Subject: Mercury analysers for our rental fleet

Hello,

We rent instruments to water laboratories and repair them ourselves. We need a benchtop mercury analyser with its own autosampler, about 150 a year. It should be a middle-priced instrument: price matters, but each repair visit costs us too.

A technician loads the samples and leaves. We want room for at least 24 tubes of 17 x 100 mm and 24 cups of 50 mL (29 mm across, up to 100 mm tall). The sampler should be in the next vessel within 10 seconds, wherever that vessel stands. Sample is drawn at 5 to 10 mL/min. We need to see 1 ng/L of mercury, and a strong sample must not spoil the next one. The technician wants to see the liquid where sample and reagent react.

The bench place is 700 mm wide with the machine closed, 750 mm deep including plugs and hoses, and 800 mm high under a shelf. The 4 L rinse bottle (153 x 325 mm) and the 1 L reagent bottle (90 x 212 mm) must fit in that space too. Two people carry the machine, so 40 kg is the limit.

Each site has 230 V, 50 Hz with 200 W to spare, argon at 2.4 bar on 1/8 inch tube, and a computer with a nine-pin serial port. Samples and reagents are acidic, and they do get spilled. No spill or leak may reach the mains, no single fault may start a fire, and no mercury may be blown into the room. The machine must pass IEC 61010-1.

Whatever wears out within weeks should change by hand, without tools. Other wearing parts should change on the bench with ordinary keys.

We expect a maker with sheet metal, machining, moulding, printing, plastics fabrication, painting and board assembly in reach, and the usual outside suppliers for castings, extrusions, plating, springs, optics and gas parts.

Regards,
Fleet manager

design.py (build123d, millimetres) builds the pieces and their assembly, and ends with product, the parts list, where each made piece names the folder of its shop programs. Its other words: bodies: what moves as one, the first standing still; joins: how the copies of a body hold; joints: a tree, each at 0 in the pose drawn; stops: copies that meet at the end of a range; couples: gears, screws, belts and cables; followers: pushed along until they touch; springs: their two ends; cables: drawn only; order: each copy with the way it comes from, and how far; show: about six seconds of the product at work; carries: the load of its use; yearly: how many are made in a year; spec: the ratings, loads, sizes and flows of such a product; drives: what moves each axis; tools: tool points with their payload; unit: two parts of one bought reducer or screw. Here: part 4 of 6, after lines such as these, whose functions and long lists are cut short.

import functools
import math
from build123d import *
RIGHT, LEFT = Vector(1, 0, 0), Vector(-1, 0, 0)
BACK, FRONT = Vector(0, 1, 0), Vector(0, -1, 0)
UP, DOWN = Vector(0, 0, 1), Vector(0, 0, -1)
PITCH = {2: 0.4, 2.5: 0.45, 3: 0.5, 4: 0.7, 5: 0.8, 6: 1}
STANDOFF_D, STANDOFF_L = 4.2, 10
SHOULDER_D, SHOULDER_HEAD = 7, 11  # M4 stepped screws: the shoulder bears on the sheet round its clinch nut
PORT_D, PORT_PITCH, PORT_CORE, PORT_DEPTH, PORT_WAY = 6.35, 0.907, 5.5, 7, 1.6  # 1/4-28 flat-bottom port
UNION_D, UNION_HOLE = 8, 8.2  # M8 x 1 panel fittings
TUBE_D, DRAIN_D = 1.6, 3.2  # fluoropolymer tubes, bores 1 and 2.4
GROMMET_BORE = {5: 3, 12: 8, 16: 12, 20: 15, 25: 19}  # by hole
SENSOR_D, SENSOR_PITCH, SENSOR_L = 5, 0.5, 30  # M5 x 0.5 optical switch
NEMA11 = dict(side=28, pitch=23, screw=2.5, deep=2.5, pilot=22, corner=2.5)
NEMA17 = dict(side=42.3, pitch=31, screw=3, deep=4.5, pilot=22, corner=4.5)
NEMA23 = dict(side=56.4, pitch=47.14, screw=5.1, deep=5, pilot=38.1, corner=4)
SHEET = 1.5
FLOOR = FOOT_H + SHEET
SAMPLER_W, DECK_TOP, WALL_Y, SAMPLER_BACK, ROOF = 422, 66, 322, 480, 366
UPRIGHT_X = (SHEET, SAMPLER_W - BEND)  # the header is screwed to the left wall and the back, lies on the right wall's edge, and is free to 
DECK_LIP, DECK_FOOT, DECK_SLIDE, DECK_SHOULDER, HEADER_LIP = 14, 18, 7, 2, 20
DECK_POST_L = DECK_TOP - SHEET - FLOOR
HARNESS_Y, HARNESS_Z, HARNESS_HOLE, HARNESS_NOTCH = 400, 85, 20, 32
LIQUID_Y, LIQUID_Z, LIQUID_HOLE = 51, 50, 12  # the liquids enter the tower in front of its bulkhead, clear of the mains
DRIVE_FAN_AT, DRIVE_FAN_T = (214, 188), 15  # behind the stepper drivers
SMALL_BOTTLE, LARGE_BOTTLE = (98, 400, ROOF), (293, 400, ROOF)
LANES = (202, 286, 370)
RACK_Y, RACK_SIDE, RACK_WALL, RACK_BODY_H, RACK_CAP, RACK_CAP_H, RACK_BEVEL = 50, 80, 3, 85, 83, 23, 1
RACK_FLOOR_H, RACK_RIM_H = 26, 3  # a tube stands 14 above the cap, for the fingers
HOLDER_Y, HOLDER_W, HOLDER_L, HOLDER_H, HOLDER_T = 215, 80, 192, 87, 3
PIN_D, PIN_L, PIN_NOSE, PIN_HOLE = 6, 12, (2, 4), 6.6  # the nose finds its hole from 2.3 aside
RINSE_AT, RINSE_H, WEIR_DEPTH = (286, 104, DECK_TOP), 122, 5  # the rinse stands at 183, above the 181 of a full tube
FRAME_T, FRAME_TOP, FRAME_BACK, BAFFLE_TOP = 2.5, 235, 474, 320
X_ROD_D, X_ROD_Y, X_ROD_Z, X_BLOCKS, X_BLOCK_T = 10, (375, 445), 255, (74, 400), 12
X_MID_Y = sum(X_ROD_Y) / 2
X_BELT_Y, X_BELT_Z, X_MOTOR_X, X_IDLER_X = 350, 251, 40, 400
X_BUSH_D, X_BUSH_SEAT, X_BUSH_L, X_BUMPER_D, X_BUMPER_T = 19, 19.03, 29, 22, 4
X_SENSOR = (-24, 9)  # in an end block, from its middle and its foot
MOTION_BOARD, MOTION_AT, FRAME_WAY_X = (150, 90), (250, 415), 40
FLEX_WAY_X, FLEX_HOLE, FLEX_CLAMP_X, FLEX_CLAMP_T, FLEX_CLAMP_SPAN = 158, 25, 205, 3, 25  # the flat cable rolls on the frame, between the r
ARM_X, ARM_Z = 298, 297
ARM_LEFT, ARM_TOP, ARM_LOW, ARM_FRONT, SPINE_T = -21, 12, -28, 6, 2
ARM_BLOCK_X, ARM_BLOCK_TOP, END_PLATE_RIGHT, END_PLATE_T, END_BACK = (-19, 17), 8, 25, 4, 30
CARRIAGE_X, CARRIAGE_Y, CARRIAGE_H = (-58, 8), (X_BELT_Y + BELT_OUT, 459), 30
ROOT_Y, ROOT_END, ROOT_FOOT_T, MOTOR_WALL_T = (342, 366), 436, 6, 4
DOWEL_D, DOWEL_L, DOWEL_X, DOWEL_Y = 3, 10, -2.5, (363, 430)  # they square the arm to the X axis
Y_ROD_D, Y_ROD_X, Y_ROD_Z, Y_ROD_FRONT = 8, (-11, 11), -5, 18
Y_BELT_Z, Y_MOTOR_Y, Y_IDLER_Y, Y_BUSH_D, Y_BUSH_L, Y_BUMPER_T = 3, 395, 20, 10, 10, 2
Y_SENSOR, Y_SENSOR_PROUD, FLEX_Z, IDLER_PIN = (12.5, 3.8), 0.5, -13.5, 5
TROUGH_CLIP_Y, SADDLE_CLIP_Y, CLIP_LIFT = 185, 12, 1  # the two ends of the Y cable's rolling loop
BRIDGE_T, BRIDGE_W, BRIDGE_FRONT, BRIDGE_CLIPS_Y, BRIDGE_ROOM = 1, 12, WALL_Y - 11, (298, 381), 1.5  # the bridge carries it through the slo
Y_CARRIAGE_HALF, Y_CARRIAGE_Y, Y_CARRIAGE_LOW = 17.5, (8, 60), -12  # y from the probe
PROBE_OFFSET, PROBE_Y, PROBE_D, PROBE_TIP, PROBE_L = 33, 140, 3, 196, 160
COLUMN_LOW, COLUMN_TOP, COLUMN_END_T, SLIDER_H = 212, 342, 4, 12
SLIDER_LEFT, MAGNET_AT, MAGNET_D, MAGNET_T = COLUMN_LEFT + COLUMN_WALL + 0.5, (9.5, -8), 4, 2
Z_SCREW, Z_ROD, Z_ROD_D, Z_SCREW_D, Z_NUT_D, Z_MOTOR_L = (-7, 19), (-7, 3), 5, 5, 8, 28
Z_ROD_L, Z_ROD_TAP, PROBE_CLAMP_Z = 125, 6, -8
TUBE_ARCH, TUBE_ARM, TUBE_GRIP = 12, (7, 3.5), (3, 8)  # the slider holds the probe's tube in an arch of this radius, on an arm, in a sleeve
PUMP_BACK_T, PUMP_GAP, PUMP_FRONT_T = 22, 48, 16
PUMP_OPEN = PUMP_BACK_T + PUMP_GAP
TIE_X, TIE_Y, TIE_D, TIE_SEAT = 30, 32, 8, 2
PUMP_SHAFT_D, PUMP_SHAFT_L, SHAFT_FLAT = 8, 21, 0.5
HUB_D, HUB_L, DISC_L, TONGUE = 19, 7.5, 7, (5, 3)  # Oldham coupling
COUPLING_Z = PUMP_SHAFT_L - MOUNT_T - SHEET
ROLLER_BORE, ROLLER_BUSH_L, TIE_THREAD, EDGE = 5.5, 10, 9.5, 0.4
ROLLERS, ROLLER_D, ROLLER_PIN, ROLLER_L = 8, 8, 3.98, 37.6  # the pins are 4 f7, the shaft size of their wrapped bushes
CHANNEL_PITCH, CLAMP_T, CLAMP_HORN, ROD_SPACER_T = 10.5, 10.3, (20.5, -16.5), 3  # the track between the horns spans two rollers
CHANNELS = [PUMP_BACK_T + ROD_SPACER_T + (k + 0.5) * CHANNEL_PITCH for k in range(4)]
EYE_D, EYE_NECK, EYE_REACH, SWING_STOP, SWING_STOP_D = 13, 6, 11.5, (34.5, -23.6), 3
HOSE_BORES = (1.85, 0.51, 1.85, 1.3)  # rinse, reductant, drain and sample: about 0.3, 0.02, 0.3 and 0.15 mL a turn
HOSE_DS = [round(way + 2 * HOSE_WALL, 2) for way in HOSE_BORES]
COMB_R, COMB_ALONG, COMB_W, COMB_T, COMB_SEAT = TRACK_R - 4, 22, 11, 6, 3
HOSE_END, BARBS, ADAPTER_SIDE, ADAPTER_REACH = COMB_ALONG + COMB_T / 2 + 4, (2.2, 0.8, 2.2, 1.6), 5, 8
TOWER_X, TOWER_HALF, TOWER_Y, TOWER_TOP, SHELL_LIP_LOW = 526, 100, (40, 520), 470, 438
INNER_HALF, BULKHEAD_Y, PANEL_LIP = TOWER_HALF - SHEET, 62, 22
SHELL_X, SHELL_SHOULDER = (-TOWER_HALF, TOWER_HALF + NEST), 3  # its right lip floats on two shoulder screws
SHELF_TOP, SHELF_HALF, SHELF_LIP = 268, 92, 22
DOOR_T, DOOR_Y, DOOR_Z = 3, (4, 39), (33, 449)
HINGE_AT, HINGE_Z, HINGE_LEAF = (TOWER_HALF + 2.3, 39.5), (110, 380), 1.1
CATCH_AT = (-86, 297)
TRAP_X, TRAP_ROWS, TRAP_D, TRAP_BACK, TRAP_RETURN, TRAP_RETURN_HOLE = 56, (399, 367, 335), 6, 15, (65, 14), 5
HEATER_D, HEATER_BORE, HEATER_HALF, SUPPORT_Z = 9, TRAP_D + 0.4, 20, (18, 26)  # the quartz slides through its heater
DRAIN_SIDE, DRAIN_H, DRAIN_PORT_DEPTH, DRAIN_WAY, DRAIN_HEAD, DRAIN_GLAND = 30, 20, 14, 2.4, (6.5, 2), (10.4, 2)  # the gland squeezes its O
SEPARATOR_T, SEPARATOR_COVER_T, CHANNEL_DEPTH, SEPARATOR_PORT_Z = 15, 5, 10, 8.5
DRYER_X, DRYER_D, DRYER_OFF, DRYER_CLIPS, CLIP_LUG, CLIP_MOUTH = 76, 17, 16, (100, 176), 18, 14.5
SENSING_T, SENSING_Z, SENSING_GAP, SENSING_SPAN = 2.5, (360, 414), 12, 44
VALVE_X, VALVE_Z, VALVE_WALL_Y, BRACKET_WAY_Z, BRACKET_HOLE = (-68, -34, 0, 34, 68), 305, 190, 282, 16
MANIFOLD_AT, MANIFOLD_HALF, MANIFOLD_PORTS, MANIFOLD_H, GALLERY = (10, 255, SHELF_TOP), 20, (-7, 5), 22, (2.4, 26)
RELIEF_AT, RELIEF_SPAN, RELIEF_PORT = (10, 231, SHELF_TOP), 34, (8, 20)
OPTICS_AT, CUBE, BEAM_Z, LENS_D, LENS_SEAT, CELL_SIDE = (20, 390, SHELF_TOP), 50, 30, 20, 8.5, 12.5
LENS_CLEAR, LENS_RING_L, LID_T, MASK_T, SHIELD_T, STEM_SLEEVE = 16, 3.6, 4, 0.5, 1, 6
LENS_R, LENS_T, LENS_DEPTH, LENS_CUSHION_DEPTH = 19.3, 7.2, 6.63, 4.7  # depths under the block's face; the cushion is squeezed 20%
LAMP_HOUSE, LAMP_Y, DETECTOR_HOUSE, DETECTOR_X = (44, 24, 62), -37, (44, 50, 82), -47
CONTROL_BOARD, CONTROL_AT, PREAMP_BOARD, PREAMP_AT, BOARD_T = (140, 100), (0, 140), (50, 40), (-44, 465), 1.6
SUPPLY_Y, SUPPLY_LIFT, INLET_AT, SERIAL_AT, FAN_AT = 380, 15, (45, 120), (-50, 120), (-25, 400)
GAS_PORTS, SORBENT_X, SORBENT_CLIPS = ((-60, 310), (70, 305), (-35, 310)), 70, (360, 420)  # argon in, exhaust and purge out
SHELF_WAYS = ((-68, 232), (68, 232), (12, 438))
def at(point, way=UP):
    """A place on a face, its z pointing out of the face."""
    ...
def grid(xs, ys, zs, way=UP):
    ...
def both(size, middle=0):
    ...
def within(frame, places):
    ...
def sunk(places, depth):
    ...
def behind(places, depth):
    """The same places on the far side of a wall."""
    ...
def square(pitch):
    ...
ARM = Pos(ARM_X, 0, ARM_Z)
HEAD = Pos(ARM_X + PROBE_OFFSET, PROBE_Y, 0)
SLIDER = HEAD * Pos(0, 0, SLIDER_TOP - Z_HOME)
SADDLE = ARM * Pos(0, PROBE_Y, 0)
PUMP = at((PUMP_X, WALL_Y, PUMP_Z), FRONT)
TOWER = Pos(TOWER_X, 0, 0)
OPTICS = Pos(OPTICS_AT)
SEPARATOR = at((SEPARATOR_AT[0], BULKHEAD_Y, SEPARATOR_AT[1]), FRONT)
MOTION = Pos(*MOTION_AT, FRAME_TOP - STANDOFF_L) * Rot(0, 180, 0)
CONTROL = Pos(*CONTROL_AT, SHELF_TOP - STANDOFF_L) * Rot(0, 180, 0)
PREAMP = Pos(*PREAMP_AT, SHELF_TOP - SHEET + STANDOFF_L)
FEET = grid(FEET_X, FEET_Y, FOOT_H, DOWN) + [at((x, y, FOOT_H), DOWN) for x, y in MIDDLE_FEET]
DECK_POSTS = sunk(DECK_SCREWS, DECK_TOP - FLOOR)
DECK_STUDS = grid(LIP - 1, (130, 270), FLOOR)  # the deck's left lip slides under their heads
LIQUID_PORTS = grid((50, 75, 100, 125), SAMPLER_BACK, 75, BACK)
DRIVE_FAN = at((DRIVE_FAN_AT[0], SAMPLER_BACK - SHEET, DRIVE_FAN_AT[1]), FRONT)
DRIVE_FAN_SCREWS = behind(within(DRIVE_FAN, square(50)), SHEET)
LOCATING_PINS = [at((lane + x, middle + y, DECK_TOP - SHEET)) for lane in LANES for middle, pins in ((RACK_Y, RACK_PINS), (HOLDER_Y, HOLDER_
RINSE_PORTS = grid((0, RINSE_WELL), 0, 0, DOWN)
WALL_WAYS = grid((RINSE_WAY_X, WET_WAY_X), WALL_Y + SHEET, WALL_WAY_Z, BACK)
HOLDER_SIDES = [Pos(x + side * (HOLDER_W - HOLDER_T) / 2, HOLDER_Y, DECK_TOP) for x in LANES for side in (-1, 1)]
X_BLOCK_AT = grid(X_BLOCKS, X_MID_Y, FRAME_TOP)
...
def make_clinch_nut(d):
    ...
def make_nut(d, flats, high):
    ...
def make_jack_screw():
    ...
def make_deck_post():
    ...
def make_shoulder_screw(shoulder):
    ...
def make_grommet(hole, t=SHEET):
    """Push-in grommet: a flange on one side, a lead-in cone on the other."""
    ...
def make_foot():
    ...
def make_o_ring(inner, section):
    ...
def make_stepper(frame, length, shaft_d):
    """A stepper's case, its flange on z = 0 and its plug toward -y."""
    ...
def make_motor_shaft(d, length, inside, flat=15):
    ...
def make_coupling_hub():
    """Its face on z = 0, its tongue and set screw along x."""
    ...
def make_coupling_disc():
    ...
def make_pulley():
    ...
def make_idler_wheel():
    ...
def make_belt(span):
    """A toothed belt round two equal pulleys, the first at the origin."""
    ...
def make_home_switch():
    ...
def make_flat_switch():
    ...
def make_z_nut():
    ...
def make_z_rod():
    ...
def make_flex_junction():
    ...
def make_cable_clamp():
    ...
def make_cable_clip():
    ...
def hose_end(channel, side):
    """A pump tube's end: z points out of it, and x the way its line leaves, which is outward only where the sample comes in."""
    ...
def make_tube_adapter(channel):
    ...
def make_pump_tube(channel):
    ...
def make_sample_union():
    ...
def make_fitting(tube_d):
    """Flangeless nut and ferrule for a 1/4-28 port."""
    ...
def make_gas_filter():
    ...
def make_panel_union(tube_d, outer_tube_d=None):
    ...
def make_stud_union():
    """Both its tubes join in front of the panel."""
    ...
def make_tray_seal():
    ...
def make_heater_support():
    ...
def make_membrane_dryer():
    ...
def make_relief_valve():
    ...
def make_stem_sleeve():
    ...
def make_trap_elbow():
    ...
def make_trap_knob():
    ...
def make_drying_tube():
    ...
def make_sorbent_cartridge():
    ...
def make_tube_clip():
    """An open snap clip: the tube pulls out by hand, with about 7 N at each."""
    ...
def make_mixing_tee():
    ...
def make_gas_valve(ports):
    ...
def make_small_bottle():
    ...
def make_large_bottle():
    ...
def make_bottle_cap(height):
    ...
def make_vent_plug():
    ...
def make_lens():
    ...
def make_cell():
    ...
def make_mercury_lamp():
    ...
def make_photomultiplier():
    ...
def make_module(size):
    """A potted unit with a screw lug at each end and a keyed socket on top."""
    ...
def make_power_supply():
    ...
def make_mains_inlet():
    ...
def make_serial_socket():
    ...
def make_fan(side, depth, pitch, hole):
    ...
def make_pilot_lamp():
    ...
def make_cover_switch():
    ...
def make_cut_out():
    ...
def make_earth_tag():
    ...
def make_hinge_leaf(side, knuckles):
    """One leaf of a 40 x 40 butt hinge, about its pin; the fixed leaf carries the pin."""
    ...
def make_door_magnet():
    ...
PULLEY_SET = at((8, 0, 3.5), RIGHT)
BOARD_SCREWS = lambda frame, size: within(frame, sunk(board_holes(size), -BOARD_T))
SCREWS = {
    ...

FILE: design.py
    "Y pulley set screw": ("ISO4026", 3, 6, [ARM * Y_PULLEY * PULLEY_SET]),
    "Y clamp screw": ("ISO7380", 2.5, 6, within(SADDLE, Y_CLAMP_SCREWS)),
    "Junction screw": ("ISO4762", 3, 8, [ARM * JUNCTION * Pos(-14, 0, 2)]),
    "Column screw": ("ISO10642", 3, 8, within(HEAD, COLUMN_SCREWS)),
    "Z motor screw": ("ISO4762", 2.5, 6, within(HEAD, Z_MOTOR_SCREWS)),
    "Z nut screw": ("ISO7380", 2.5, 8, within(SLIDER * Z_NUT, Z_NUT_SCREWS)),
    "Z switch screw": ("ISO7380", 2.5, 6, within(HEAD * Z_SENSOR, Z_SENSOR_SCREWS)),
    "Z rod screw": ("ISO7380", 3, 8, [HEAD * Z_ROD_SCREW]),
    "Head board screw": ("ISO7380", 2.5, 4, within(HEAD * HEAD_JUNCTION, HEAD_BOARD_SCREWS)),
    "Guide set screw": ("ISO4026", 2, 4, [HEAD * GUIDE_SET]),
    "Probe screw": ("thumb", 3, 8, [HEAD * PROBE_CLAMP]),
    "Motion board screw": ("ISO7380", 3, 6, BOARD_SCREWS(MOTION, MOTION_BOARD)),
    "Tie back screw": ("ISO4762", 4, 20, within(PUMP, TIE_BACK_SCREWS)),
    "Tie front screw": ("ISO4762", 4, 16, within(PUMP, TIE_FRONT_SCREWS)),
    "Tension screw": ("knurled", 3, 16, within(PUMP, TENSION_SCREWS)),
    "Rotor set screw": ("ISO4026", 3, 5, [PUMP * HUBS[0] * HUB_SET]),
    "Motor set screw": ("ISO4026", 3, 5, [PUMP * HUBS[1] * HUB_SET]),
    "Pump motor screw": ("ISO4762", 5, 40, within(PUMP, PUMP_MOTOR_SCREWS)),
    "Union screw": ("ISO7380", 3, 10, [PUMP * UNION * Pos(0, 0, 3)]),
    "Bulkhead screw": ("ISO7380", 4, 6, within(TOWER, BULKHEAD_FEET)),
    "Tower back screw": ("ISO7380", 4, 6, within(TOWER, BACK_FEET + SHELF_BACK_SCREWS)),
    "Shelf screw": ("ISO7380", 4, 6, within(TOWER, SHELF_FRONT_SCREWS)),
    "Shell screw": ("ISO7380", 4, 6, within(TOWER, SHELL_SCREWS)),
    "Post screw": ("ISO7380", 4, 6, within(TOWER, POST_SCREWS)),
    "Side screw": ("ISO7380", 4, 6, within(TOWER, SIDE_SCREWS)),
    "Supply screw": ("ISO7380", 4, 20, within(TOWER, SUPPLY_SCREWS)),
    "Cap screw": ("TAPPING", 3.5, 13, within(TOWER, CAP_SCREWS)),
    "Trap box screw": ("ISO7380", 3, 6, within(TOWER, TRAP_BOX_SCREWS)),
    "Trap panel screw": ("ISO7380", 3, 6, within(TOWER, TRAP_PANEL_SCREWS)),
    "Support screw": ("ISO7380", 3, 8, within(TOWER, SUPPORT_SCREWS)),
    "Cut-out screw": ("ISO7380", 3, 6, within(TOWER, CUT_OUT_SCREWS)),
    "Sensing plate screw": ("ISO7380", 3, 20, within(TOWER, SENSING_SCREWS)),
    "Trap fan screw": ("ISO7380", 3, 16, within(TOWER, TRAP_FAN_SCREWS)),
    "Separator screw": ("thumb", 4, 25, within(TOWER * SEPARATOR, SEPARATOR_SCREWS)),
    "Dryer clip screw": ("ISO7380", 3, 6, within(TOWER, sunk(DRYER_CLIP_AT, -2))),
    "Sorbent clip screw": ("ISO7380", 3, 6, within(TOWER, sunk(SORBENT_CLIP_AT, -2))),
    "Tee screw": ("ISO7380", 3, 16, within(TOWER, sunk([TEE], -10))),
    "Vent tee screw": ("ISO7380", 3, 16, within(TOWER, sunk([VENT_TEE], -10))),
    "Socket screw": ("ISO7380", 3, 8, within(TOWER, INLET_SCREWS)),
    "Case fan screw": ("ISO7380", 4, 35, within(TOWER, CASE_FAN_SCREWS)),
    "Valve screw": ("ISO7380", 3, 6, within(TOWER, VALVE_SCREWS)),
    "Bracket screw": ("ISO7380", 4, 6, within(TOWER, BRACKET_SCREWS)),
    "Manifold screw": ("ISO4762", 4, 30, within(TOWER * Pos(MANIFOLD_AT), MANIFOLD_SCREWS)),
    "Module screw": ("ISO7380", 3, 6, within(TOWER, MODULE_SCREWS + RELIEF_SCREWS + SHIELD_SCREWS)),
    "Switch screw": ("ISO4762", 2.5, 10, within(TOWER, SWITCH_SCREWS)),
    "Control board screw": ("ISO7380", 3, 6, BOARD_SCREWS(TOWER * CONTROL, CONTROL_BOARD)),
    "Preamp screw": ("ISO7380", 3, 6, BOARD_SCREWS(TOWER * PREAMP, PREAMP_BOARD)),
    "Optics screw": ("ISO7380", 4, 8, within(TOWER * OPTICS, sunk(CUBE_TAPS, -SHEET))),
    "Lid screw": ("ISO4762", 3, 10, within(TOWER * OPTICS, LID_SCREWS)),
    "Lamp house screw": ("ISO4762", 4, 30, within(TOWER * OPTICS, LAMP_HOUSE_SCREWS)),
    "Detector house screw": ("ISO4762", 4, 50, within(TOWER * OPTICS, DETECTOR_HOUSE_SCREWS)),
    "Detector screw": ("ISO4762", 3, 8, within(TOWER * OPTICS, DETECTOR_SCREWS)),
    "Lamp screw": ("thumb", 4, 10, [TOWER * OPTICS * LAMP_CLAMP]),
    "Hinge screw": ("ISO7380", 3, 6, within(TOWER, HINGE_SCREWS)),
    "Door screw": ("ISO7380", 3, 10, within(TOWER, DOOR_SCREWS)),
}
IN_TOWER = ("Bulkhead", "Trap box", "Sensing plate", "Tower back", "Shelf", "Hinge post")


def screws(name):
    kind, d, length, places = SCREWS[name]
    return [place * make_screw(kind, d, length) for place in places]


def clinch_places(name):
    host, _, places = CLINCHED[name]
    return within(TOWER, places) if host in IN_TOWER else places


def clinch_nuts(name):
    return [place * make_clinch_nut(CLINCHED[name][1]) for place in clinch_places(name)]


def copies(piece, places, frame=Location()):
    return [frame * place * piece for place in places]


X_ROD_L = X_BLOCKS[1] - X_BLOCKS[0] + X_BLOCK_T
Y_ROD_L = ROOT_Y[0] + 20 - Y_ROD_FRONT
TRAP_L = 2 * (TRAP_X - 2)
PUMP_BEARINGS = (PUMP * Pos(0, 0, PUMP_BACK_T - 5), PUMP * Pos(0, 0, PUMP_OPEN))
X_SWITCH = at((X_BLOCKS[0] + X_BLOCK_T / 2 + 2, X_MID_Y + X_SENSOR[0], FRAME_TOP + X_SENSOR[1]), RIGHT)
Y_SWITCH = ARM * at((Y_SENSOR[0], ROOT_Y[0] - Y_SENSOR_PROUD, Y_SENSOR[1]), FRONT)
SWITCH_LOCKS = behind([X_SWITCH], X_BLOCK_T + 2) + behind([Y_SWITCH], ROOT_Y[1] - ROOT_Y[0] + Y_SENSOR_PROUD)
CABLE_CLIPS = [ARM * at((0, TROUGH_CLIP_Y, ARM_LOW + SPINE_T)), SADDLE * at((0, SADDLE_CLIP_Y, Y_CARRIAGE_LOW), DOWN),
               ARM * at((0, BRIDGE_CLIPS_Y[0], ARM_LOW + SPINE_T)), ARM * at((0, BRIDGE_CLIPS_Y[1], ARM_LOW + ROOT_FOOT_T))]
SWING_STOP_L = PUMP_GAP + 2 * COMB_SEAT - 0.2
ADAPTERS = {name: [PUMP * hose_end(channel, side) for channel in channels for side in (-1, 1)] for name, channels in (("Wide", (0, 2)), ("Fine", (1,)), ("Sample", (3,)))}
CELL_STEMS = within(OPTICS, grid(both(3.4), 0, CUBE + 12))
STRIKE = TOWER * at((CATCH_AT[0], DOOR_Y[0] + DOOR_T, CATCH_AT[1]), BACK)

if __name__ == "__main__":
    nema17_shaft, pulley, idler, sleeve = make_motor_shaft(5, 24, 28), make_pulley(), make_idler_wheel(), make_ring(8, 5, -5, 5)
    switch, fitting, union, clip = make_home_switch(), make_fitting(TUBE_D), make_panel_union(TUBE_D), make_tube_clip()
    union_nut, standoff, grommet = make_nut(UNION_D, 13, 4), make_ring(STANDOFF_D, 3, 0, STANDOFF_L), make_grommet(HARNESS_HOLE)
    assembly = Compound(children=[
        Location() * make_plinth(),  # Plinth-1
        *copies(make_foot(), FEET),  # Foot
        Location() * make_deck(),  # Deck-1
        *copies(make_deck_post(), DECK_POSTS),  # Deck post
        *copies(make_shoulder_screw(DECK_SHOULDER), DECK_STUDS),  # Deck stud
        *copies(make_pilot_pin(), LOCATING_PINS),  # Locating pin
        Location() * make_upright(),  # Upright-1
        Location() * make_header(),  # Header-1
        Location() * make_name_band(),  # Name band-1
        Location() * make_slot_strip(),  # Slot strip-1
        Location() * make_sampler_back(),  # Sampler back-1
        *copies(union, LIQUID_PORTS[:3]),  # Liquid port
        LIQUID_PORTS[3] * make_panel_union(DRAIN_D),  # Drain port-1
        *copies(make_panel_union(DRAIN_D), TRAY_PORTS),  # Drain port
        *copies(union_nut, behind(LIQUID_PORTS + TRAY_PORTS, SHEET)),  # Liquid port nut
        DRIVE_FAN * make_fan(60, DRIVE_FAN_T, 50, 4.3),  # Drive fan-1
        *copies(make_nut(4, 7, 5), behind(DRIVE_FAN_SCREWS, SHEET + DRIVE_FAN_T)),  # Drive fan nut
        at((UPRIGHT_X[1], HARNESS_Y, HARNESS_Z), RIGHT) * grommet,  # Grommet-1
        *copies(grommet, [at((*way, SHELF_TOP)) for way in SHELF_WAYS], TOWER),  # Grommet
        *copies(make_grommet(LIQUID_HOLE), WALL_WAYS),  # Tube grommet
        Pos(SMALL_BOTTLE) * make_small_bottle(),  # Small bottle-1
        Pos(SMALL_BOTTLE) * Pos(0, 0, 206) * make_bottle_cap(23),  # Small cap-1
        Pos(LARGE_BOTTLE) * make_large_bottle(),  # Large bottle-1
        Pos(LARGE_BOTTLE) * Pos(0, 0, 319) * make_bottle_cap(26),  # Large cap-1
        Pos(LARGE_BOTTLE) * Pos(0, 0, 321) * make_vent_plug(),  # Vent plug-1
        *copies(make_rack_body(), grid(LANES, RACK_Y, DECK_TOP + RACK_RIM_H)),  # Rack body
        *copies(make_rack_floor(), grid(LANES, RACK_Y, DECK_TOP)),  # Rack floor
        *copies(make_rack_cap(), grid(LANES, RACK_Y, DECK_TOP + RACK_RIM_H + RACK_BODY_H)),  # Rack cap
        *copies(make_holder_base(), grid(LANES, HOLDER_Y, DECK_TOP)),  # Holder base
        *copies(make_holder_floor(), grid(LANES, HOLDER_Y, DECK_TOP + RACK_FLOOR_H - HOLDER_T)),  # Holder floor
        *copies(make_holder_side(), HOLDER_SIDES),  # Holder side
        *copies(make_holder_top(), grid(LANES, HOLDER_Y, DECK_TOP + HOLDER_H - HOLDER_T)),  # Holder top
        Pos(RINSE_AT) * make_rinse_cup(),  # Rinse cup-1
        Pos(RINSE_AT) * RINSE_PORTS[0] * fitting,  # Rinse fitting-1
        Pos(RINSE_AT) * RINSE_PORTS[1] * make_fitting(DRAIN_D),  # Drain fitting-1

        Location() * make_x_frame(),  # X frame-1
        Location() * make_frame_ledge(),  # Frame ledge-1
        FRAME_WAYS[0] * make_grommet(FLEX_HOLE, FRAME_T),  # Flat cable grommet-1
        FRAME_WAYS[1] * make_grommet(LIQUID_HOLE, FRAME_T),  # Lead grommet-1
        *copies(make_x_end_block(), X_BLOCK_AT),  # X end block
        *copies(make_pin(X_ROD_D, X_ROD_L), grid(X_BLOCKS[0] - X_BLOCK_T / 2, X_ROD_Y, X_ROD_Z, RIGHT)),  # X rod
        *copies(make_ring(X_BUMPER_D, X_ROD_D - 0.3, 0, X_BUMPER_T), grid(X_BLOCKS[0] + X_BLOCK_T / 2, X_ROD_Y, X_ROD_Z, RIGHT) + grid(X_BLOCKS[1] - X_BLOCK_T / 2, X_ROD_Y, X_ROD_Z, LEFT)),  # X bumper
        X_MOTOR * Rot(0, 0, 180) * make_stepper(NEMA17, 40, 5),  # X motor-1
        X_MOTOR * nema17_shaft,  # X motor shaft-1
        X_PULLEY * pulley,  # Pulley-1
        X_IDLER * idler,  # Idler wheel-1
        X_IDLER * sleeve,  # Idler sleeve-1
        X_IDLER * make_ring(10, 5.3, FRAME_TOP - X_BELT_Z, -5),  # Idler spacer-1
        at((X_IDLER_X, X_BELT_Y, FRAME_TOP - FRAME_T), DOWN) * make_ring(10, 5.3, 0, 1),  # Idler washer-1
        at((X_IDLER_X, X_BELT_Y, FRAME_TOP - FRAME_T - 1), DOWN) * make_nut(5, 8, 6.2),  # Idler nut-1
        at((X_MOTOR_X, X_BELT_Y, X_BELT_Z)) * make_belt(X_IDLER_X - X_MOTOR_X),  # X belt-1
        X_SWITCH * switch,  # Home switch-1
        MOTION * make_motion_board(),  # Motion board-1
        *copies(standoff, MOTION_POSTS),  # Frame standoff
        ARM * make_x_carriage(),  # X carriage-1
        *copies(make_ring(X_BUSH_D, X_ROD_D + 0.04, 0, X_BUSH_L), grid(CARRIAGE_X[0], X_ROD_Y, X_ROD_Z - ARM_Z, RIGHT) + grid(CARRIAGE_X[1], X_ROD_Y, X_ROD_Z - ARM_Z, LEFT), ARM),  # X bush
        ARM * X_CLAMP * make_x_belt_clamp(),  # X belt clamp-1
        ARM * JUNCTION * make_flex_junction(),  # Flex junction-1
        *copies(make_cable_clamp(), [FRAME_CLAMP, ARM * ROOF_CLAMP]),  # Cable clamp
        *copies(make_cable_clip(), CABLE_CLIPS),  # Cable clip
        *copies(make_pin(DOWEL_D, DOWEL_L), sunk(DOWELS, DOWEL_L / 2), ARM),  # Root dowel

        ARM * make_arm_root(),  # Arm root-1
        ARM * make_arm_spine(),  # Arm spine-1
        ARM * make_cable_bridge(),  # Cable bridge-1
        ARM * make_arm_end(),  # Arm end-1
        *copies(make_pin(Y_ROD_D, Y_ROD_L), grid(Y_ROD_X, Y_ROD_FRONT, Y_ROD_Z, BACK), ARM),  # Y rod
        *copies(make_ring(12, Y_ROD_D - 0.2, 0, Y_BUMPER_T), grid(Y_ROD_X, END_BACK, Y_ROD_Z, BACK) + grid(Y_ROD_X, ROOT_Y[0], Y_ROD_Z, FRONT), ARM),  # Y bumper
        ARM * Y_MOTOR * Rot(0, 0, 90) * make_stepper(NEMA17, 34, 5),  # Y motor-1
        ARM * Y_MOTOR * nema17_shaft,  # Y motor shaft-1
        ARM * Y_PULLEY * pulley,  # Pulley-2
        ARM * Y_IDLER * idler,  # Idler wheel-2
        ARM * Y_IDLER * sleeve,  # Idler sleeve-2
        ARM * Y_IDLER * Pos(0, 0, -16) * make_pin(IDLER_PIN, 32),  # Idler pin-1
        ARM * Y_IDLER * make_belt(Y_MOTOR_Y - Y_IDLER_Y),  # Y belt-1
        Y_SWITCH * switch,  # Home switch-2
        SADDLE * make_y_carriage(),  # Y carriage-1
        *copies(make_ring(Y_BUSH_D, Y_ROD_D + 0.06, 0, Y_BUSH_L), grid(Y_ROD_X, Y_CARRIAGE_Y[0], Y_ROD_Z, BACK) + grid(Y_ROD_X, Y_CARRIAGE_Y[1], Y_ROD_Z, FRONT), SADDLE),  # Y bush
        SADDLE * Y_CLAMP * make_y_belt_clamp(),  # Y belt clamp-1

        HEAD * make_z_column(),  # Z column-1
        HEAD * Pos(*Z_ROD, COLUMN_LOW + COLUMN_END_T) * make_z_rod(),  # Z rod-1
        HEAD * Z_MOTOR * make_stepper(NEMA11, Z_MOTOR_L, Z_SCREW_D),  # Z motor-1
        HEAD * Z_MOTOR * make_motor_shaft(Z_SCREW_D, COLUMN_TOP - COLUMN_LOW - 1, 22, 0),  # Z screw-1
        SLIDER * Z_NUT * make_z_nut(),  # Z nut-1
        SLIDER * make_z_slider(),  # Z slider-1
        SLIDER * Z_MAGNET * Pos(0, 0, -MAGNET_T) * make_pin(MAGNET_D, MAGNET_T),  # Home magnet-1
        HEAD * Z_SENSOR * make_flat_switch(),  # Z home switch-1
        HEAD * HEAD_JUNCTION * make_head_board(),  # Head board-1
        SLIDER * TUBE_SLEEVE * make_ring(TUBE_GRIP[0] + 0.2, TUBE_D - 0.1, *both(TUBE_GRIP[1] / 2)),  # Tube sleeve-1
        *copies(make_nut(SENSOR_D, 7, 2.5), SWITCH_LOCKS),  # Switch lock nut
        HEAD * Pos(0, 0, COLUMN_LOW) * make_drip_guide(),  # Drip guide-1

        HEAD * Pos(0, 0, PROBE_TIP) * make_ring(PROBE_D, 1, 0, PROBE_L),  # Probe-1

        PUMP * make_pump_back(),  # Pump back-1
        PUMP * Pos(0, 0, PUMP_OPEN) * make_pump_front(),  # Pump front-1
        PUMP * make_pump_rotor(),  # Pump rotor-1
        *copies(make_roller(), ROLLER_AT, PUMP),  # Roller
        *copies(make_ring(ROLLER_BORE, ROLLER_PIN + 0.06, 0, ROLLER_BUSH_L), ROLLER_BUSHES, PUMP),  # Roller bush
        *copies(make_pin(ROLLER_PIN, 44), sunk(ROLLER_AT, 22), PUMP),  # Roller pin
        PUMP_BEARINGS[0] * make_ring(24, 18, 0, 5),  # Rear bearing outer-1
        PUMP_BEARINGS[0] * make_ring(17.9, 15, 0, 5),  # Rear bearing inner-1
        PUMP_BEARINGS[1] * make_ring(16, 10.7, 0, 5),  # Front bearing outer-1
        PUMP_BEARINGS[1] * make_ring(10.6, 8, 0, 5),  # Front bearing inner-1
        *copies(make_tie_rod(), sunk(TIES, -PUMP_BACK_T), PUMP),  # Tie rod
        *copies(make_ring(12, TIE_D + 0.2, 0, ROD_SPACER_T), ROD_SPACERS, PUMP),  # Rod spacer
        *copies(make_swing_eye(), [BOLT_PIVOT * Pos(0, 0, z) for z in CHANNELS], PUMP),  # Swing eye
        *copies(make_pressure_sleeve(), SLEEVES, PUMP),  # Pressure sleeve
        *copies(make_clamp_spring(), CLAMP_SPRINGS, PUMP),  # Clamp spring
        PUMP * Pos(*SWING_STOP, PUMP_BACK_T - COMB_SEAT) * make_pin(SWING_STOP_D, SWING_STOP_L),  # Swing stop-1
        *copies(make_tube_comb(), COMBS, PUMP),  # Tube comb
        *copies(make_tube_clamp(), grid(0, 0, CHANNELS), PUMP),  # Tube clamp
        *copies(make_pump_tube(0), grid(0, 0, CHANNELS[::2]), PUMP),  # Wide pump tube
        PUMP * Pos(0, 0, CHANNELS[1]) * make_pump_tube(1),  # Fine pump tube-1
        PUMP * Pos(0, 0, CHANNELS[3]) * make_pump_tube(3),  # Sample pump tube-1
        *copies(make_tube_adapter(0), ADAPTERS["Wide"]),  # Wide adapter
        *copies(make_tube_adapter(1), ADAPTERS["Fine"]),  # Fine adapter
        *copies(make_tube_adapter(3), ADAPTERS["Sample"]),  # Sample adapter
        PUMP * Pos(0, 0, -SHEET) * make_motor_mount(),  # Motor mount-1
        PUMP * PUMP_MOTOR * make_stepper(NEMA23, 56, PUMP_SHAFT_D),  # Pump motor-1
        PUMP * PUMP_MOTOR * make_motor_shaft(PUMP_SHAFT_D, PUMP_SHAFT_L, 50),  # Pump motor shaft-1
        *copies(make_coupling_hub(), HUBS, PUMP),  # Coupling hub
        PUMP * Pos(0, 0, COUPLING_Z) * make_coupling_disc(),  # Coupling disc-1
        PUMP * UNION * make_sample_union(),  # Sample union-1

        TOWER * make_bulkhead(),  # Bulkhead-1
        TOWER * make_tower_back(),  # Tower back-1
        TOWER * make_shelf(),  # Shelf-1
        TOWER * make_tower_shell(),  # Tower shell-1
        *copies(make_shoulder_screw(SHELL_SHOULDER), SHELL_STUDS, TOWER),  # Shell stud
        TOWER * make_tower_side(),  # Tower side-1
        TOWER * make_hinge_post(),  # Hinge post-1
        TOWER * make_vent_cap(),  # Vent cap-1
        TOWER * make_door(),  # Door-1
        *copies(make_hinge_leaf(1, ((-20, -7), (7, 20))), HINGES, TOWER),  # Hinge fixed leaf
        *copies(make_hinge_leaf(-1, ((-6.8, 6.8),)), HINGES, TOWER),  # Hinge door leaf
        *copies(make_nut(3, 5.5, 4), behind(DOOR_SCREWS, HINGE_LEAF + DOOR_T), TOWER),  # Door nut
        TOWER * CATCH * make_door_magnet(),  # Door magnet-1
        STRIKE * make_ring(11, 2, 0, 1),  # Door strike-1
        *copies(make_drip_tray(), TRAYS),  # Drip tray
        TOWER * Pos(0, 0, FLOOR) * make_tray_seal(),  # Tray seal-1
        *copies(make_drain_socket(), DRAINS),  # Drain socket
        *copies(make_o_ring(7.5, 1.5), sunk(DRAINS, DRAIN_GLAND[1] / 2)),  # Spout seal
        *copies(make_fitting(DRAIN_D), [drain * DRAIN_OUTLET for drain in DRAINS]),  # Drain fitting
        TOWER * SEPARATOR * make_separator_block(),  # Separator block-1
        TOWER * SEPARATOR * Pos(0, 0, SEPARATOR_T) * make_separator_cover(),  # Separator cover-1
        *copies(fitting, SEPARATOR_PORTS, TOWER * SEPARATOR),  # Separator fitting
        TOWER * Pos(DRYER_X, BULKHEAD_Y - DRYER_OFF, 0) * make_drying_tube(),  # Drying tube-1
        *copies(clip, DRYER_CLIP_AT, TOWER),  # Dryer clip
        TOWER * TEE * make_mixing_tee(),  # Mixing tee-1
        *copies(union, PORT_AT["Red port"], TOWER),  # Red port
        *copies(union, PORT_AT["Black port"], TOWER),  # Black port
        *copies(union, PORT_AT["Blue port"], TOWER),  # Blue port
        *copies(make_stud_union(), PORT_AT["Yellow port"], TOWER),  # Yellow port
        TOWER * PILOT_LAMP * make_pilot_lamp(),  # Pilot lamp-1
        *copies(union_nut, behind(BULKHEAD_UNIONS, SHEET), TOWER),  # Port nut
        TOWER * make_trap_panel(),  # Trap panel-1
        *copies(make_trap_elbow(), TRAP_ELBOWS, TOWER),  # Trap elbow
        *copies(make_trap_knob(), TRAP_KNOBS, TOWER),  # Trap knob
        *copies(make_grommet(TRAP_RETURN_HOLE), TRAP_RETURNS, TOWER),  # Trap grommet
        *copies(make_ring(TRAP_D, 4, -TRAP_L / 2, TRAP_L / 2), TRAPS[:2], TOWER),  # Gold trap
        *copies(make_membrane_dryer(), TRAPS[2:], TOWER),  # Membrane dryer
        *copies(make_ring(HEATER_D, HEATER_BORE, -HEATER_HALF, HEATER_HALF), TRAPS[:2], TOWER),  # Trap heater
        *copies(make_heater_support(), TRAPS[:2] + behind(TRAPS[:2], 0), TOWER),  # Heater support
        TOWER * make_trap_box(),  # Trap box-1
        TOWER * make_heat_baffle(),  # Heat baffle-1
        TOWER * make_sensing_plate(),  # Sensing plate-1
        *copies(make_ring(6, 3.2, -SENSING_GAP, 0), sunk(SENSING_SCREWS, 2 * SHEET), TOWER),  # Sensing spacer
        TOWER * make_reflector(),  # Reflector-1
        TOWER * CUT_OUT * make_cut_out(),  # Trap cut-out-1
        TOWER * TRAP_FAN * make_fan(40, 10, 32, 3.5),  # Trap fan-1
        TOWER * make_valve_bracket(),  # Valve bracket-1
        *copies(make_grommet(BRACKET_HOLE), BRACKET_WAYS, TOWER),  # Bracket grommet
        TOWER * VALVES[0] * make_gas_valve((-7, 7)),  # Argon valve-1
        *copies(make_gas_valve((-7, 0, 7)), VALVES[1:], TOWER),  # Gas valve
        TOWER * Pos(MANIFOLD_AT) * make_manifold(),  # Manifold-1
        *copies(fitting, MANIFOLD_OUTLETS, TOWER * Pos(MANIFOLD_AT)),  # Restrictor
        TOWER * Pos(MANIFOLD_AT) * MANIFOLD_INLET * make_gas_filter(),  # Gas filter-1
        TOWER * Pos(RELIEF_AT) * make_relief_valve(),  # Relief valve-1
        TOWER * VENT_TEE * make_mixing_tee(),  # Vent tee-1
        TOWER * OPTICS * make_optical_block(),  # Optical block-1
        TOWER * OPTICS * make_optical_lid(),  # Optical lid-1
        TOWER * OPTICS * make_lamp_house(),  # Lamp house-1
        TOWER * OPTICS * make_detector_house(),  # Detector house-1
        *copies(make_lens(), sunk(WINDOWS, LENS_DEPTH), TOWER * OPTICS),  # Lens
        *copies(make_o_ring(17, 1.5), sunk(WINDOWS, LENS_CUSHION_DEPTH), TOWER * OPTICS),  # Lens cushion
        *copies(make_lens_ring(), sunk(WINDOWS, MASK_T), TOWER * OPTICS),  # Lens ring
        *copies(make_beam_mask(), WINDOWS, TOWER * OPTICS),  # Beam mask
        TOWER * OPTICS * make_cell(),  # Cell-1
        *copies(make_stem_sleeve(), CELL_STEMS, TOWER),  # Stem sleeve
        TOWER * OPTICS * Pos(0, 0, 9.15) * make_o_ring(9, 2),  # Cell seat-1
        TOWER * OPTICS * Pos(0, LAMP_Y, 0) * make_mercury_lamp(),  # Mercury lamp-1
        TOWER * OPTICS * make_photomultiplier(),  # Photomultiplier-1
        TOWER * Pos(*MODULES["Lamp inverter"][0], SHELF_TOP) * make_module(MODULES["Lamp inverter"][1]),  # Lamp inverter-1
        TOWER * Pos(*MODULES["High voltage module"][0], SHELF_TOP) * make_module(MODULES["High voltage module"][1]),  # High voltage module-1
        TOWER * Pos(*MODULES["Flow sensor"][0], SHELF_TOP) * make_module(MODULES["Flow sensor"][1]),  # Flow sensor-1
        TOWER * SWITCH * make_cover_switch(),  # Cover switch-1
        TOWER * CONTROL * make_control_board(),  # Control board-1
        TOWER * PREAMP * make_preamp_board(),  # Preamp board-1
        *copies(standoff, SHELF_POSTS, TOWER),  # Shelf standoff
        TOWER * Pos(*PREAMP_AT, SHELF_TOP) * make_preamp_shield(),  # Preamp shield-1
        TOWER * Pos(0, SUPPLY_Y, FLOOR + SUPPLY_LIFT) * make_power_supply(),  # Power supply-1
        *copies(make_ring(8, 4.3, 0, SUPPLY_LIFT), behind(SUPPLY_SCREWS, SHEET), TOWER),  # Supply spacer
        TOWER * INLET * make_mains_inlet(),  # Mains inlet-1
        TOWER * SERIAL * Pos(0, 0, -SHEET - 1) * make_serial_socket(),  # Serial socket-1
        *copies(make_jack_screw(), JACK_SCREWS, TOWER),  # Jack screw
        TOWER * CASE_FAN * make_fan(80, 25, 71.5, 4.3),  # Case fan-1
        *copies(make_nut(4, 7, 5), behind(CASE_FAN_SCREWS, SHEET + 25), TOWER),  # Case fan nut
        *copies(make_pin(4, 6), EARTHS.values(), TOWER),  # Earth stud
        *copies(make_pin(4, 10), BONDING_STUDS, TOWER),  # Bonding stud
        *copies(make_earth_tag(), EARTH_TAGS, TOWER),  # Earth tag
        *copies(make_nut(4, 7, 3.2), EARTH_NUTS, TOWER),  # Earth nut
        TOWER * GAS_PORT_AT[0] * make_panel_union(TUBE_D, DRAIN_D),  # Argon inlet-1
        *copies(union, GAS_PORT_AT[1:], TOWER),  # Gas port
        *copies(union_nut, behind(GAS_PORT_AT, SHEET), TOWER),  # Gas port nut
        TOWER * Pos(SORBENT_X, TOWER_Y[1] + DRYER_OFF, 0) * make_sorbent_cartridge(),  # Exhaust trap-1
        *copies(clip, SORBENT_CLIP_AT, TOWER),  # Sorbent clip

        *clinch_nuts("Foot nut"),  # Foot nut
        *clinch_nuts("Plinth nut"),  # Plinth nut
        *clinch_nuts("Deck nut"),  # Deck nut
        *clinch_nuts("Upright nut"),  # Upright nut
        *clinch_nuts("Strip nut"),  # Strip nut
        *clinch_nuts("Frame nut"),  # Frame nut
        *clinch_nuts("Ledge nut"),  # Ledge nut
        *clinch_nuts("Cable clamp nut"),  # Cable clamp nut
        *clinch_nuts("Bulkhead nut"),  # Bulkhead nut
        *clinch_nuts("Wet bay nut"),  # Wet bay nut
        *clinch_nuts("Trap box nut"),  # Trap box nut
        *clinch_nuts("Sensing plate nut"),  # Sensing plate nut
        *clinch_nuts("Back nut"),  # Back nut
        *clinch_nuts("Socket nut"),  # Socket nut
        *clinch_nuts("Shelf nut"),  # Shelf nut
        *clinch_nuts("Module nut"),  # Module nut
        *clinch_nuts("Switch nut"),  # Switch nut
        *clinch_nuts("Hinge nut"),  # Hinge nut
        *screws("Deck screw"),  # Deck screw
        *screws("Drain screw"),  # Drain screw
        *screws("Upright screw"),  # Upright screw
        *screws("Header screw"),  # Header screw
        *screws("Frame screw"),  # Frame screw
        *screws("Ledge screw"),  # Ledge screw
        *screws("Wall screw"),  # Wall screw
        *screws("Strip screw"),  # Strip screw
        *screws("Back screw"),  # Back screw
        *screws("Drive fan screw"),  # Drive fan screw
        *screws("Rinse cup screw"),  # Rinse cup screw
        *screws("End block screw"),  # End block screw
        *screws("X rod set screw"),  # X rod set screw
        *screws("X motor screw"),  # X motor screw
        *screws("X pulley set screw"),  # X pulley set screw
        *screws("Idler screw"),  # Idler screw
        *screws("X clamp screw"),  # X clamp screw
        *screws("Frame clamp screw"),  # Frame clamp screw
        *screws("Roof clamp screw"),  # Roof clamp screw
        *screws("Root screw"),  # Root screw
        *screws("Y rod set screw"),  # Y rod set screw
        *screws("Spine screw"),  # Spine screw
        *screws("Bridge screw"),  # Bridge screw
        *screws("Y motor screw"),  # Y motor screw
        *screws("Y pulley set screw"),  # Y pulley set screw
        *screws("Y clamp screw"),  # Y clamp screw
        *screws("Junction screw"),  # Junction screw
        *screws("Column screw"),  # Column screw
        *screws("Z motor screw"),  # Z motor screw
        *screws("Z nut screw"),  # Z nut screw
        *screws("Z switch screw"),  # Z switch screw
        *screws("Z rod screw"),  # Z rod screw
        *screws("Head board screw"),  # Head board screw
        *screws("Guide set screw"),  # Guide set screw
        *screws("Probe screw"),  # Probe screw
        *screws("Motion board screw"),  # Motion board screw
        *screws("Tie back screw"),  # Tie back screw
        *screws("Tie front screw"),  # Tie front screw
        *screws("Tension screw"),  # Tension screw
        *screws("Rotor set screw"),  # Rotor set screw
        *screws("Motor set screw"),  # Motor set screw
        *screws("Pump motor screw"),  # Pump motor screw
        *screws("Union screw"),  # Union screw
        *screws("Bulkhead screw"),  # Bulkhead screw
        *screws("Tower back screw"),  # Tower back screw
        *screws("Shelf screw"),  # Shelf screw
        *screws("Shell screw"),  # Shell screw
        *screws("Post screw"),  # Post screw
        *screws("Side screw"),  # Side screw
        *screws("Supply screw"),  # Supply screw
        *screws("Cap screw"),  # Cap screw
        *screws("Trap box screw"),  # Trap box screw
        *screws("Trap panel screw"),  # Trap panel screw
        *screws("Support screw"),  # Support screw
        *screws("Cut-out screw"),  # Cut-out screw
        *screws("Sensing plate screw"),  # Sensing plate screw
        *screws("Trap fan screw"),  # Trap fan screw
        *screws("Separator screw"),  # Separator screw
        *screws("Dryer clip screw"),  # Dryer clip screw
        *screws("Sorbent clip screw"),  # Sorbent clip screw
        *screws("Tee screw"),  # Tee screw
        *screws("Vent tee screw"),  # Vent tee screw
        *screws("Socket screw"),  # Socket screw
        *screws("Case fan screw"),  # Case fan screw
        *screws("Valve screw"),  # Valve screw
        *screws("Bracket screw"),  # Bracket screw
        *screws("Manifold screw"),  # Manifold screw
        *screws("Module screw"),  # Module screw
        *screws("Switch screw"),  # Switch screw
        *screws("Control board screw"),  # Control board screw
        *screws("Preamp screw"),  # Preamp screw
        *screws("Optics screw"),  # Optics screw
        *screws("Lid screw"),  # Lid screw
        *screws("Lamp house screw"),  # Lamp house screw
        *screws("Detector house screw"),  # Detector house screw
        *screws("Detector screw"),  # Detector screw
        *screws("Lamp screw"),  # Lamp screw
        *screws("Hinge screw"),  # Hinge screw
        *screws("Door screw"),  # Door screw
    ])


# ---------------------------------------------------------------- product

OLIVE, PALE, BLACK = "#969c80 paint", "#b4bb9f paint", "black paint"
STEEL, ALU, ALU_SHEET, ACETAL = "steel DC01", "aluminium 6061-T6", "aluminium 5052-H32", "acetal (POM)"
ANODISED, BLACK_PLASTIC, CREAM = "#1e1f22 anodised aluminium", "#26272a plastic", "#e4e2c8 plastic"
MADE = {
    "Plinth": (STEEL, OLIVE), "Deck": (STEEL, OLIVE), "Upright": (STEEL, OLIVE), "Header": (STEEL, PALE), "Slot strip": (STEEL, PALE),
    "Sampler back": (STEEL, OLIVE), "Name band": ("PET", "#1c1e20 plastic"),
    "Rack body": ("PP", BLACK_PLASTIC), "Rack floor": ("PP", BLACK_PLASTIC), "Rack cap": ("PP", BLACK_PLASTIC),
    "Holder floor": ("PP", BLACK_PLASTIC), "Holder side": ("PP", BLACK_PLASTIC), "Holder top": ("PP", BLACK_PLASTIC), "Rinse cup": ("PP", BLACK_PLASTIC),
    "X frame": (ALU_SHEET, ANODISED), "X end block": (ALU, ANODISED), "X carriage": (ALU, ANODISED), "X belt clamp": (ALU_SHEET, "aluminium"),
    "Arm root": (ALU, ANODISED), "Arm spine": (ALU_SHEET, ANODISED), "Arm end": (ALU, ANODISED), "Y carriage": (ALU, ANODISED), "Y belt clamp": (ALU, ANODISED),
    "Z column": (ALU, ANODISED), "Z slider": (ACETAL, BLACK_PLASTIC), "Drip guide": ("PTFE", "white plastic"),
    "Pump back": (ACETAL, BLACK_PLASTIC), "Pump front": (ACETAL, BLACK_PLASTIC), "Pump rotor": (ALU, "aluminium"), "Roller": ("stainless steel 303", "stainless steel"),
    "Tie rod": (ALU, ANODISED), "Swing eye": (ALU, ANODISED), "Tube comb": (ACETAL, BLACK_PLASTIC), "Tube clamp": (ACETAL, CREAM),
    "Bulkhead": (STEEL, BLACK), "Tower back": (STEEL, OLIVE), "Shelf": (STEEL, "zinc steel"), "Tower shell": (STEEL, OLIVE), "Tower side": (STEEL, OLIVE),
    "Vent cap": ("ASA", BLACK_PLASTIC), "Door": ("acrylic", "#15170f clear"), "Drip tray": ("PP", BLACK_PLASTIC),
    "Separator block": ("acrylic", "#787a68 plastic"), "Separator cover": ("acrylic", "clear"),
    "Trap box": (ALU_SHEET, "aluminium"), "Valve bracket": (ALU_SHEET, "aluminium"), "Preamp shield": (ALU_SHEET, "aluminium"), "Manifold": (ALU, "aluminium"),
    "Optical block": (ALU, ANODISED), "Optical lid": (ALU_SHEET, ANODISED), "Lamp house": (ALU, ANODISED), "Detector house": (ALU, ANODISED),
    "Lens ring": (ACETAL, BLACK_PLASTIC), "Beam mask": (STEEL, "blackened steel"),
    "Motion board": ("FR4", "green"), "Control board": ("FR4", "green"), "Preamp board": ("FR4", "green"),
    "Pressure sleeve": (ALU, ANODISED), "Clamp spring": ("stainless steel 304", "blackened steel"), "Motor mount": (ALU, "aluminium"),
    "Trap panel": (STEEL, BLACK), "Hinge post": (STEEL, OLIVE), "Heat baffle": (ALU_SHEET, "aluminium"),
    "Sensing plate": (ALU_SHEET, ANODISED), "Reflector": (ALU_SHEET, "aluminium"), "Cable bridge": (ALU_SHEET, ANODISED), "Head board": ("FR4", "green"),
    "Holder base": ("PP", BLACK_PLASTIC), "Drain socket": ("PP", BLACK_PLASTIC), "Frame ledge": (ALU_SHEET, "aluminium"),
}


def thread(male, d, pitch, start, end):
    return {"male": male, "d": d, "pitch": pitch, "from": list(start), "to": list(end)}


def threads_at(places, d, depth):
    return [thread(False, d, PITCH[d], place.position, (place * Pos(0, 0, -depth)).position) for place in places]


def bought(name, material, finish, grams, *threads, **more):
    return {"bought": name, "material": material, "finish": finish, "grams": grams, **({"threads": list(threads)} if threads else {}), **more}


def motor_threads(frame):
    return threads_at(square(frame["pitch"]), frame["screw"], frame["deep"])


def screw_entry(name, kind, d, length):
    shank = thread(True, d, PITCH.get(d), (0, 0, 0), (0, 0, -length))
    if kind == "knurled":
        return bought(f"knurled screw M{d} x {length} with key socket and locking patch", "stainless steel 304", "blackened steel", 1.8, shank)
    if kind == "thumb":
        return bought(f"knurled thumb screw M{d} x {length}", "PA6", CREAM if name in ("Strip screw", "Separator screw") else BLACK_PLASTIC, 1, shank)
    dark = name in ("Shelf screw", "Trap box screw", "Trap panel screw", "Support screw", "Spine screw", "Y clamp screw", "Dryer clip screw", "Tee screw")
    return {"bought": f"TAPPING {d}x{length}" if kind == "TAPPING" else f"{kind} M{d}x{length}", "finish": OLIVE if name == "Wall screw" else "blackened steel" if dark else "stainless steel"}


X_STEPPER = "NEMA stepper motor 17, 42 x 40, D shaft 5, 0.42 N m, 1.2 A"
Y_STEPPER = "NEMA stepper motor 17, 42 x 34, D shaft 5, 0.26 N m, 0.85 A"
Z_STEPPER = "lead screw stepper motor 11, 28 x 28, screw 5 x 8 lead, 0.05 N m, 0.67 A, with flanged acetal nut"
PUMP_STEPPER = "NEMA stepper motor 23, 56 x 56, D shaft 8, 1.2 N m, 1.4 A"
COUPLING = "Oldham coupling 19 x 22, bores 8, set screws, 1.7 N m"
IDLER, HINGE = "toothed idler pulley GT2, 20 teeth, bore 5, on ball bearings", "butt hinge 40 x 40 x 1.1"
FITTING_THREAD = thread(True, PORT_D, PORT_PITCH, (0, 0, 2), (0, 0, -5))
UNION_THREAD = thread(True, UNION_D, 1, (0, 0, 0), (0, 0, -8))
port = lambda finish, d=TUBE_D: bought(f"panel union M8 x 1 for {d} mm tube", "PP", finish, 2, UNION_THREAD)
flangeless = lambda d: bought(f"flangeless fitting 1/4-28 for {d} mm tube", "PP", CREAM, 1, FITTING_THREAD)
push_in = lambda hole, t, grams, stuff="rubber": bought(f"push-in {stuff} grommet with lead-in cone, hole {hole}, bore {GROMMET_BORE[hole]}, panel {t}", stuff, "black rubber", grams)
pump_tube = lambda k: bought(f"two-stop pump tube {HOSE_BORES[k]} x {HOSE_DS[k]:g}, soft PVC, 95 between stops", "TPE", "clear", 1, flexible=True, tube=HOSE_DS[k])
adapter = lambda k: bought(f"elbow adapter, barb {BARBS[k]} to ferrule for {TUBE_D} mm tube", "PP", BLACK_PLASTIC, 0.3)
shouldered = lambda length: bought(f"low-head shoulder screw M4, shoulder {SHOULDER_D} x {length}, head {SHOULDER_HEAD}", "stainless steel 303", "stainless steel", 3, thread(True, 4, PITCH[4], (0, 0, 0), (0, 0, -5)))
VALVE_THREADS = threads_at(grid(both(8), 0, 0, DOWN), 3, 6)
BOUGHT = {
    "Foot": bought("rubber buffer 30 x 30 with M6 stud", "rubber", "black rubber", 30, thread(True, 6, 1, (0, 0, 0), (0, 0, -8))),
    "Locating pin": bought(f"self-clinching pilot pin {PIN_D} x {PIN_L}, cone nose", "stainless steel 304", "stainless steel", 2.2),
    "Liquid port": port(CREAM), "Drain port": port(CREAM, DRAIN_D),
    "Argon inlet": bought("reducing bulkhead union M8 x 1, 1/8 inch tube outside to 1/16 inch inside", "stainless steel 316", "stainless steel", 14, UNION_THREAD),
    "Gas port": bought("bulkhead union M8 x 1 for 1/16 inch tube", "stainless steel 316", "stainless steel", 14, UNION_THREAD),
    "Red port": port("#c0281e plastic"), "Black port": port(BLACK_PLASTIC), "Blue port": port("#2f6fa8 plastic"),
    "Yellow port": bought(f"elbow union on a blind stud M8 x 1, for {TUBE_D} mm tube", "PP", "#c8b830 plastic", 2, UNION_THREAD),
    "Spout seal": {"bought": "ORING 7.5x1.5"},  # FKM
    "Deck stud": shouldered(DECK_SHOULDER), "Shell stud": shouldered(SHELL_SHOULDER),
    "Deck post": bought(f"hexagon spacer M4 x {DECK_POST_L:g}, male and female, 7 across flats", "stainless steel 303", "stainless steel", 11,
                        thread(True, 4, PITCH[4], (0, 0, 0), (0, 0, -6)), *threads_at([at((0, 0, DECK_POST_L))], 4, 8)),
    "Tray seal": bought("self-adhesive closed-cell EPDM foam strip 6 x 3", "foam", "black rubber", 0.5),
    **{name: {"bought": "ISO4035 M8x1"} for name in ("Liquid port nut", "Port nut", "Gas port nut")},
    "Grommet": push_in(HARNESS_HOLE, SHEET, 1.5), "Tube grommet": push_in(LIQUID_HOLE, SHEET, 0.7),
    "Bracket grommet": push_in(BRACKET_HOLE, SHEET, 1), "Trap grommet": push_in(TRAP_RETURN_HOLE, SHEET, 0.2, "silicone"),  # near the heaters
    "Flat cable grommet": push_in(FLEX_HOLE, FRAME_T, 2.4), "Lead grommet": push_in(LIQUID_HOLE, FRAME_T, 0.8),
    "Small bottle": bought("narrow-mouth bottle 1 L with cap", "HDPE", "#dfe6cf plastic", 90), "Small cap": bought("narrow-mouth bottle 1 L with cap", "PP", "#dfe6cf plastic", 8),
    "Large bottle": bought("narrow-mouth bottle 4 L with vented cap", "HDPE", "#dfe6cf plastic", 290), "Large cap": bought("narrow-mouth bottle 4 L with vented cap", "PP", "#dfe6cf plastic", 9),
    "Vent plug": bought("narrow-mouth bottle 4 L with vented cap", "PP", "#e0d4c8 plastic", 1),
    "Rinse fitting": flangeless(TUBE_D), "Separator fitting": flangeless(TUBE_D), "Drain fitting": flangeless(DRAIN_D),
    "Restrictor": bought("gas flow restrictor in a 1/4-28 fitting", "stainless steel 316", "stainless steel", 4, FITTING_THREAD),
    "Gas filter": bought("in-line gas filter 2 micron, 1/4-28 with PTFE nose seal", "stainless steel 316", "stainless steel", 25, FITTING_THREAD),
    "Relief valve": bought(f"in-line relief valve 0.3 bar for {TUBE_D} mm tube", "PTFE", "#d6d6d0 plastic", 14),
    "X rod": bought(f"hardened ground shaft 10 h6 x {X_ROD_L}", "stainless steel 420", "ground steel", 205),

    "Y rod": bought(f"hardened ground shaft 8 f7 x {Y_ROD_L}", "stainless steel 420", "ground steel", 134),
    "Z rod": bought(f"hardened ground shaft 5 h6 x {Z_ROD_L}, one end tapped M3", "stainless steel 420", "ground steel", 19, *threads_at([at((0, 0, 0), DOWN)], 3, Z_ROD_TAP)),
    "X bumper": bought("rubber bumper washer 9.7 x 22 x 4", "rubber", "black rubber", 1.4), "Y bumper": bought("rubber bumper washer 7.8 x 12 x 2", "rubber", "black rubber", 0.2),
    "X bush": bought("linear ball bush 10 x 19 x 29, standard, 372 N", "bearing steel", "ground steel", 30),
    "Y bush": bought("wrapped composite bush 8 x 10 x 10", "mild steel strip with sintered bronze and PTFE lining", "tin-plated steel", 2.1),
    "Roller bush": bought("wrapped composite bush 4 x 5.5 x 10", "mild steel strip with sintered bronze and PTFE lining", "tin-plated steel", 0.8),
    "X motor": bought(X_STEPPER, "laminated steel", BLACK, 270, *motor_threads(NEMA17)), "X motor shaft": bought(X_STEPPER, "stainless steel 303", "ground steel", 10),
    "Y motor": bought(Y_STEPPER, "laminated steel", BLACK, 210, *motor_threads(NEMA17)), "Y motor shaft": bought(Y_STEPPER, "stainless steel 303", "ground steel", 10),
    "Z motor": bought(Z_STEPPER, "laminated steel", BLACK, 90, *motor_threads(NEMA11)), "Z screw": bought(Z_STEPPER, "stainless steel 303", "rolled steel", 22),
    "Z nut": bought(Z_STEPPER, ACETAL, BLACK_PLASTIC, 0.8),
    "Pump motor": bought(PUMP_STEPPER, "laminated steel", BLACK, 660), "Pump motor shaft": bought(PUMP_STEPPER, "stainless steel 303", "ground steel", 30),
    "Coupling hub": bought(COUPLING, ALU, "aluminium", 5, thread(False, 3, PITCH[3], (HUB_D / 2, 0, -HUB_L / 2), (PUMP_SHAFT_D / 2, 0, -HUB_L / 2))),
    "Coupling disc": bought(COUPLING, ACETAL, BLACK_PLASTIC, 2),
    "Rod spacer": bought(f"nylon spacer 8.2 x 12 x {ROD_SPACER_T}", "PA6", BLACK_PLASTIC, 0.2),
    "Swing stop": bought(f"ground rod {SWING_STOP_D} x {SWING_STOP_L:g}", "stainless steel 303", "ground steel", 3),
    "Root dowel": bought(f"hardened dowel pin {DOWEL_D} m6 x {DOWEL_L}, steel, ISO 8734", "bearing steel", "ground steel", 0.55),
    "Pulley": bought("timing pulley GT2, 20 teeth, 6 mm belt, bore 5", ALU, "aluminium", 6, thread(False, 3, 0.5, (8, 0, 3.5), (2.5, 0, 3.5))),
    "Idler wheel": bought(IDLER, ALU, "aluminium", 3), "Idler sleeve": bought(IDLER, "bearing steel", "ground steel", 2),
    "Idler spacer": bought("aluminium spacer 5.3 x 10 x 11", ALU, "aluminium", 1.7), "Idler washer": {"bought": "ISO7089 M5"}, "Idler nut": {"bought": "ISO7040 M5"},
    "Idler pin": {"bought": "ISO2338 5x32"}, "Roller pin": bought("hardened ground shaft 4 f7 x 44", "stainless steel 420", "ground steel", 4.3),
    "X belt": bought("timing belt round-tooth 2 mm, 6 wide, endless, 760 long, 380 teeth", "rubber", "black rubber", 6, flexible=True),
    "Y belt": bought("timing belt round-tooth 2 mm, 6 wide, open, cut 790 long, 395 teeth", "rubber", "black rubber", 6, flexible=True),
    "Home switch": bought("optical proximity switch M5 x 0.5, 24 V 10 mA", "stainless steel 303", BLACK, 4, thread(True, SENSOR_D, SENSOR_PITCH, (0, 0, 0), (0, 0, -SENSOR_L))),
    "Z home switch": bought("flat Hall-effect switch 18 x 8 x 3.5, 5 mT, 24 V 10 mA", "PBT-GF30", BLACK_PLASTIC, 1), "Home magnet": {"bought": f"MAGNET {MAGNET_D}x{MAGNET_T}"},
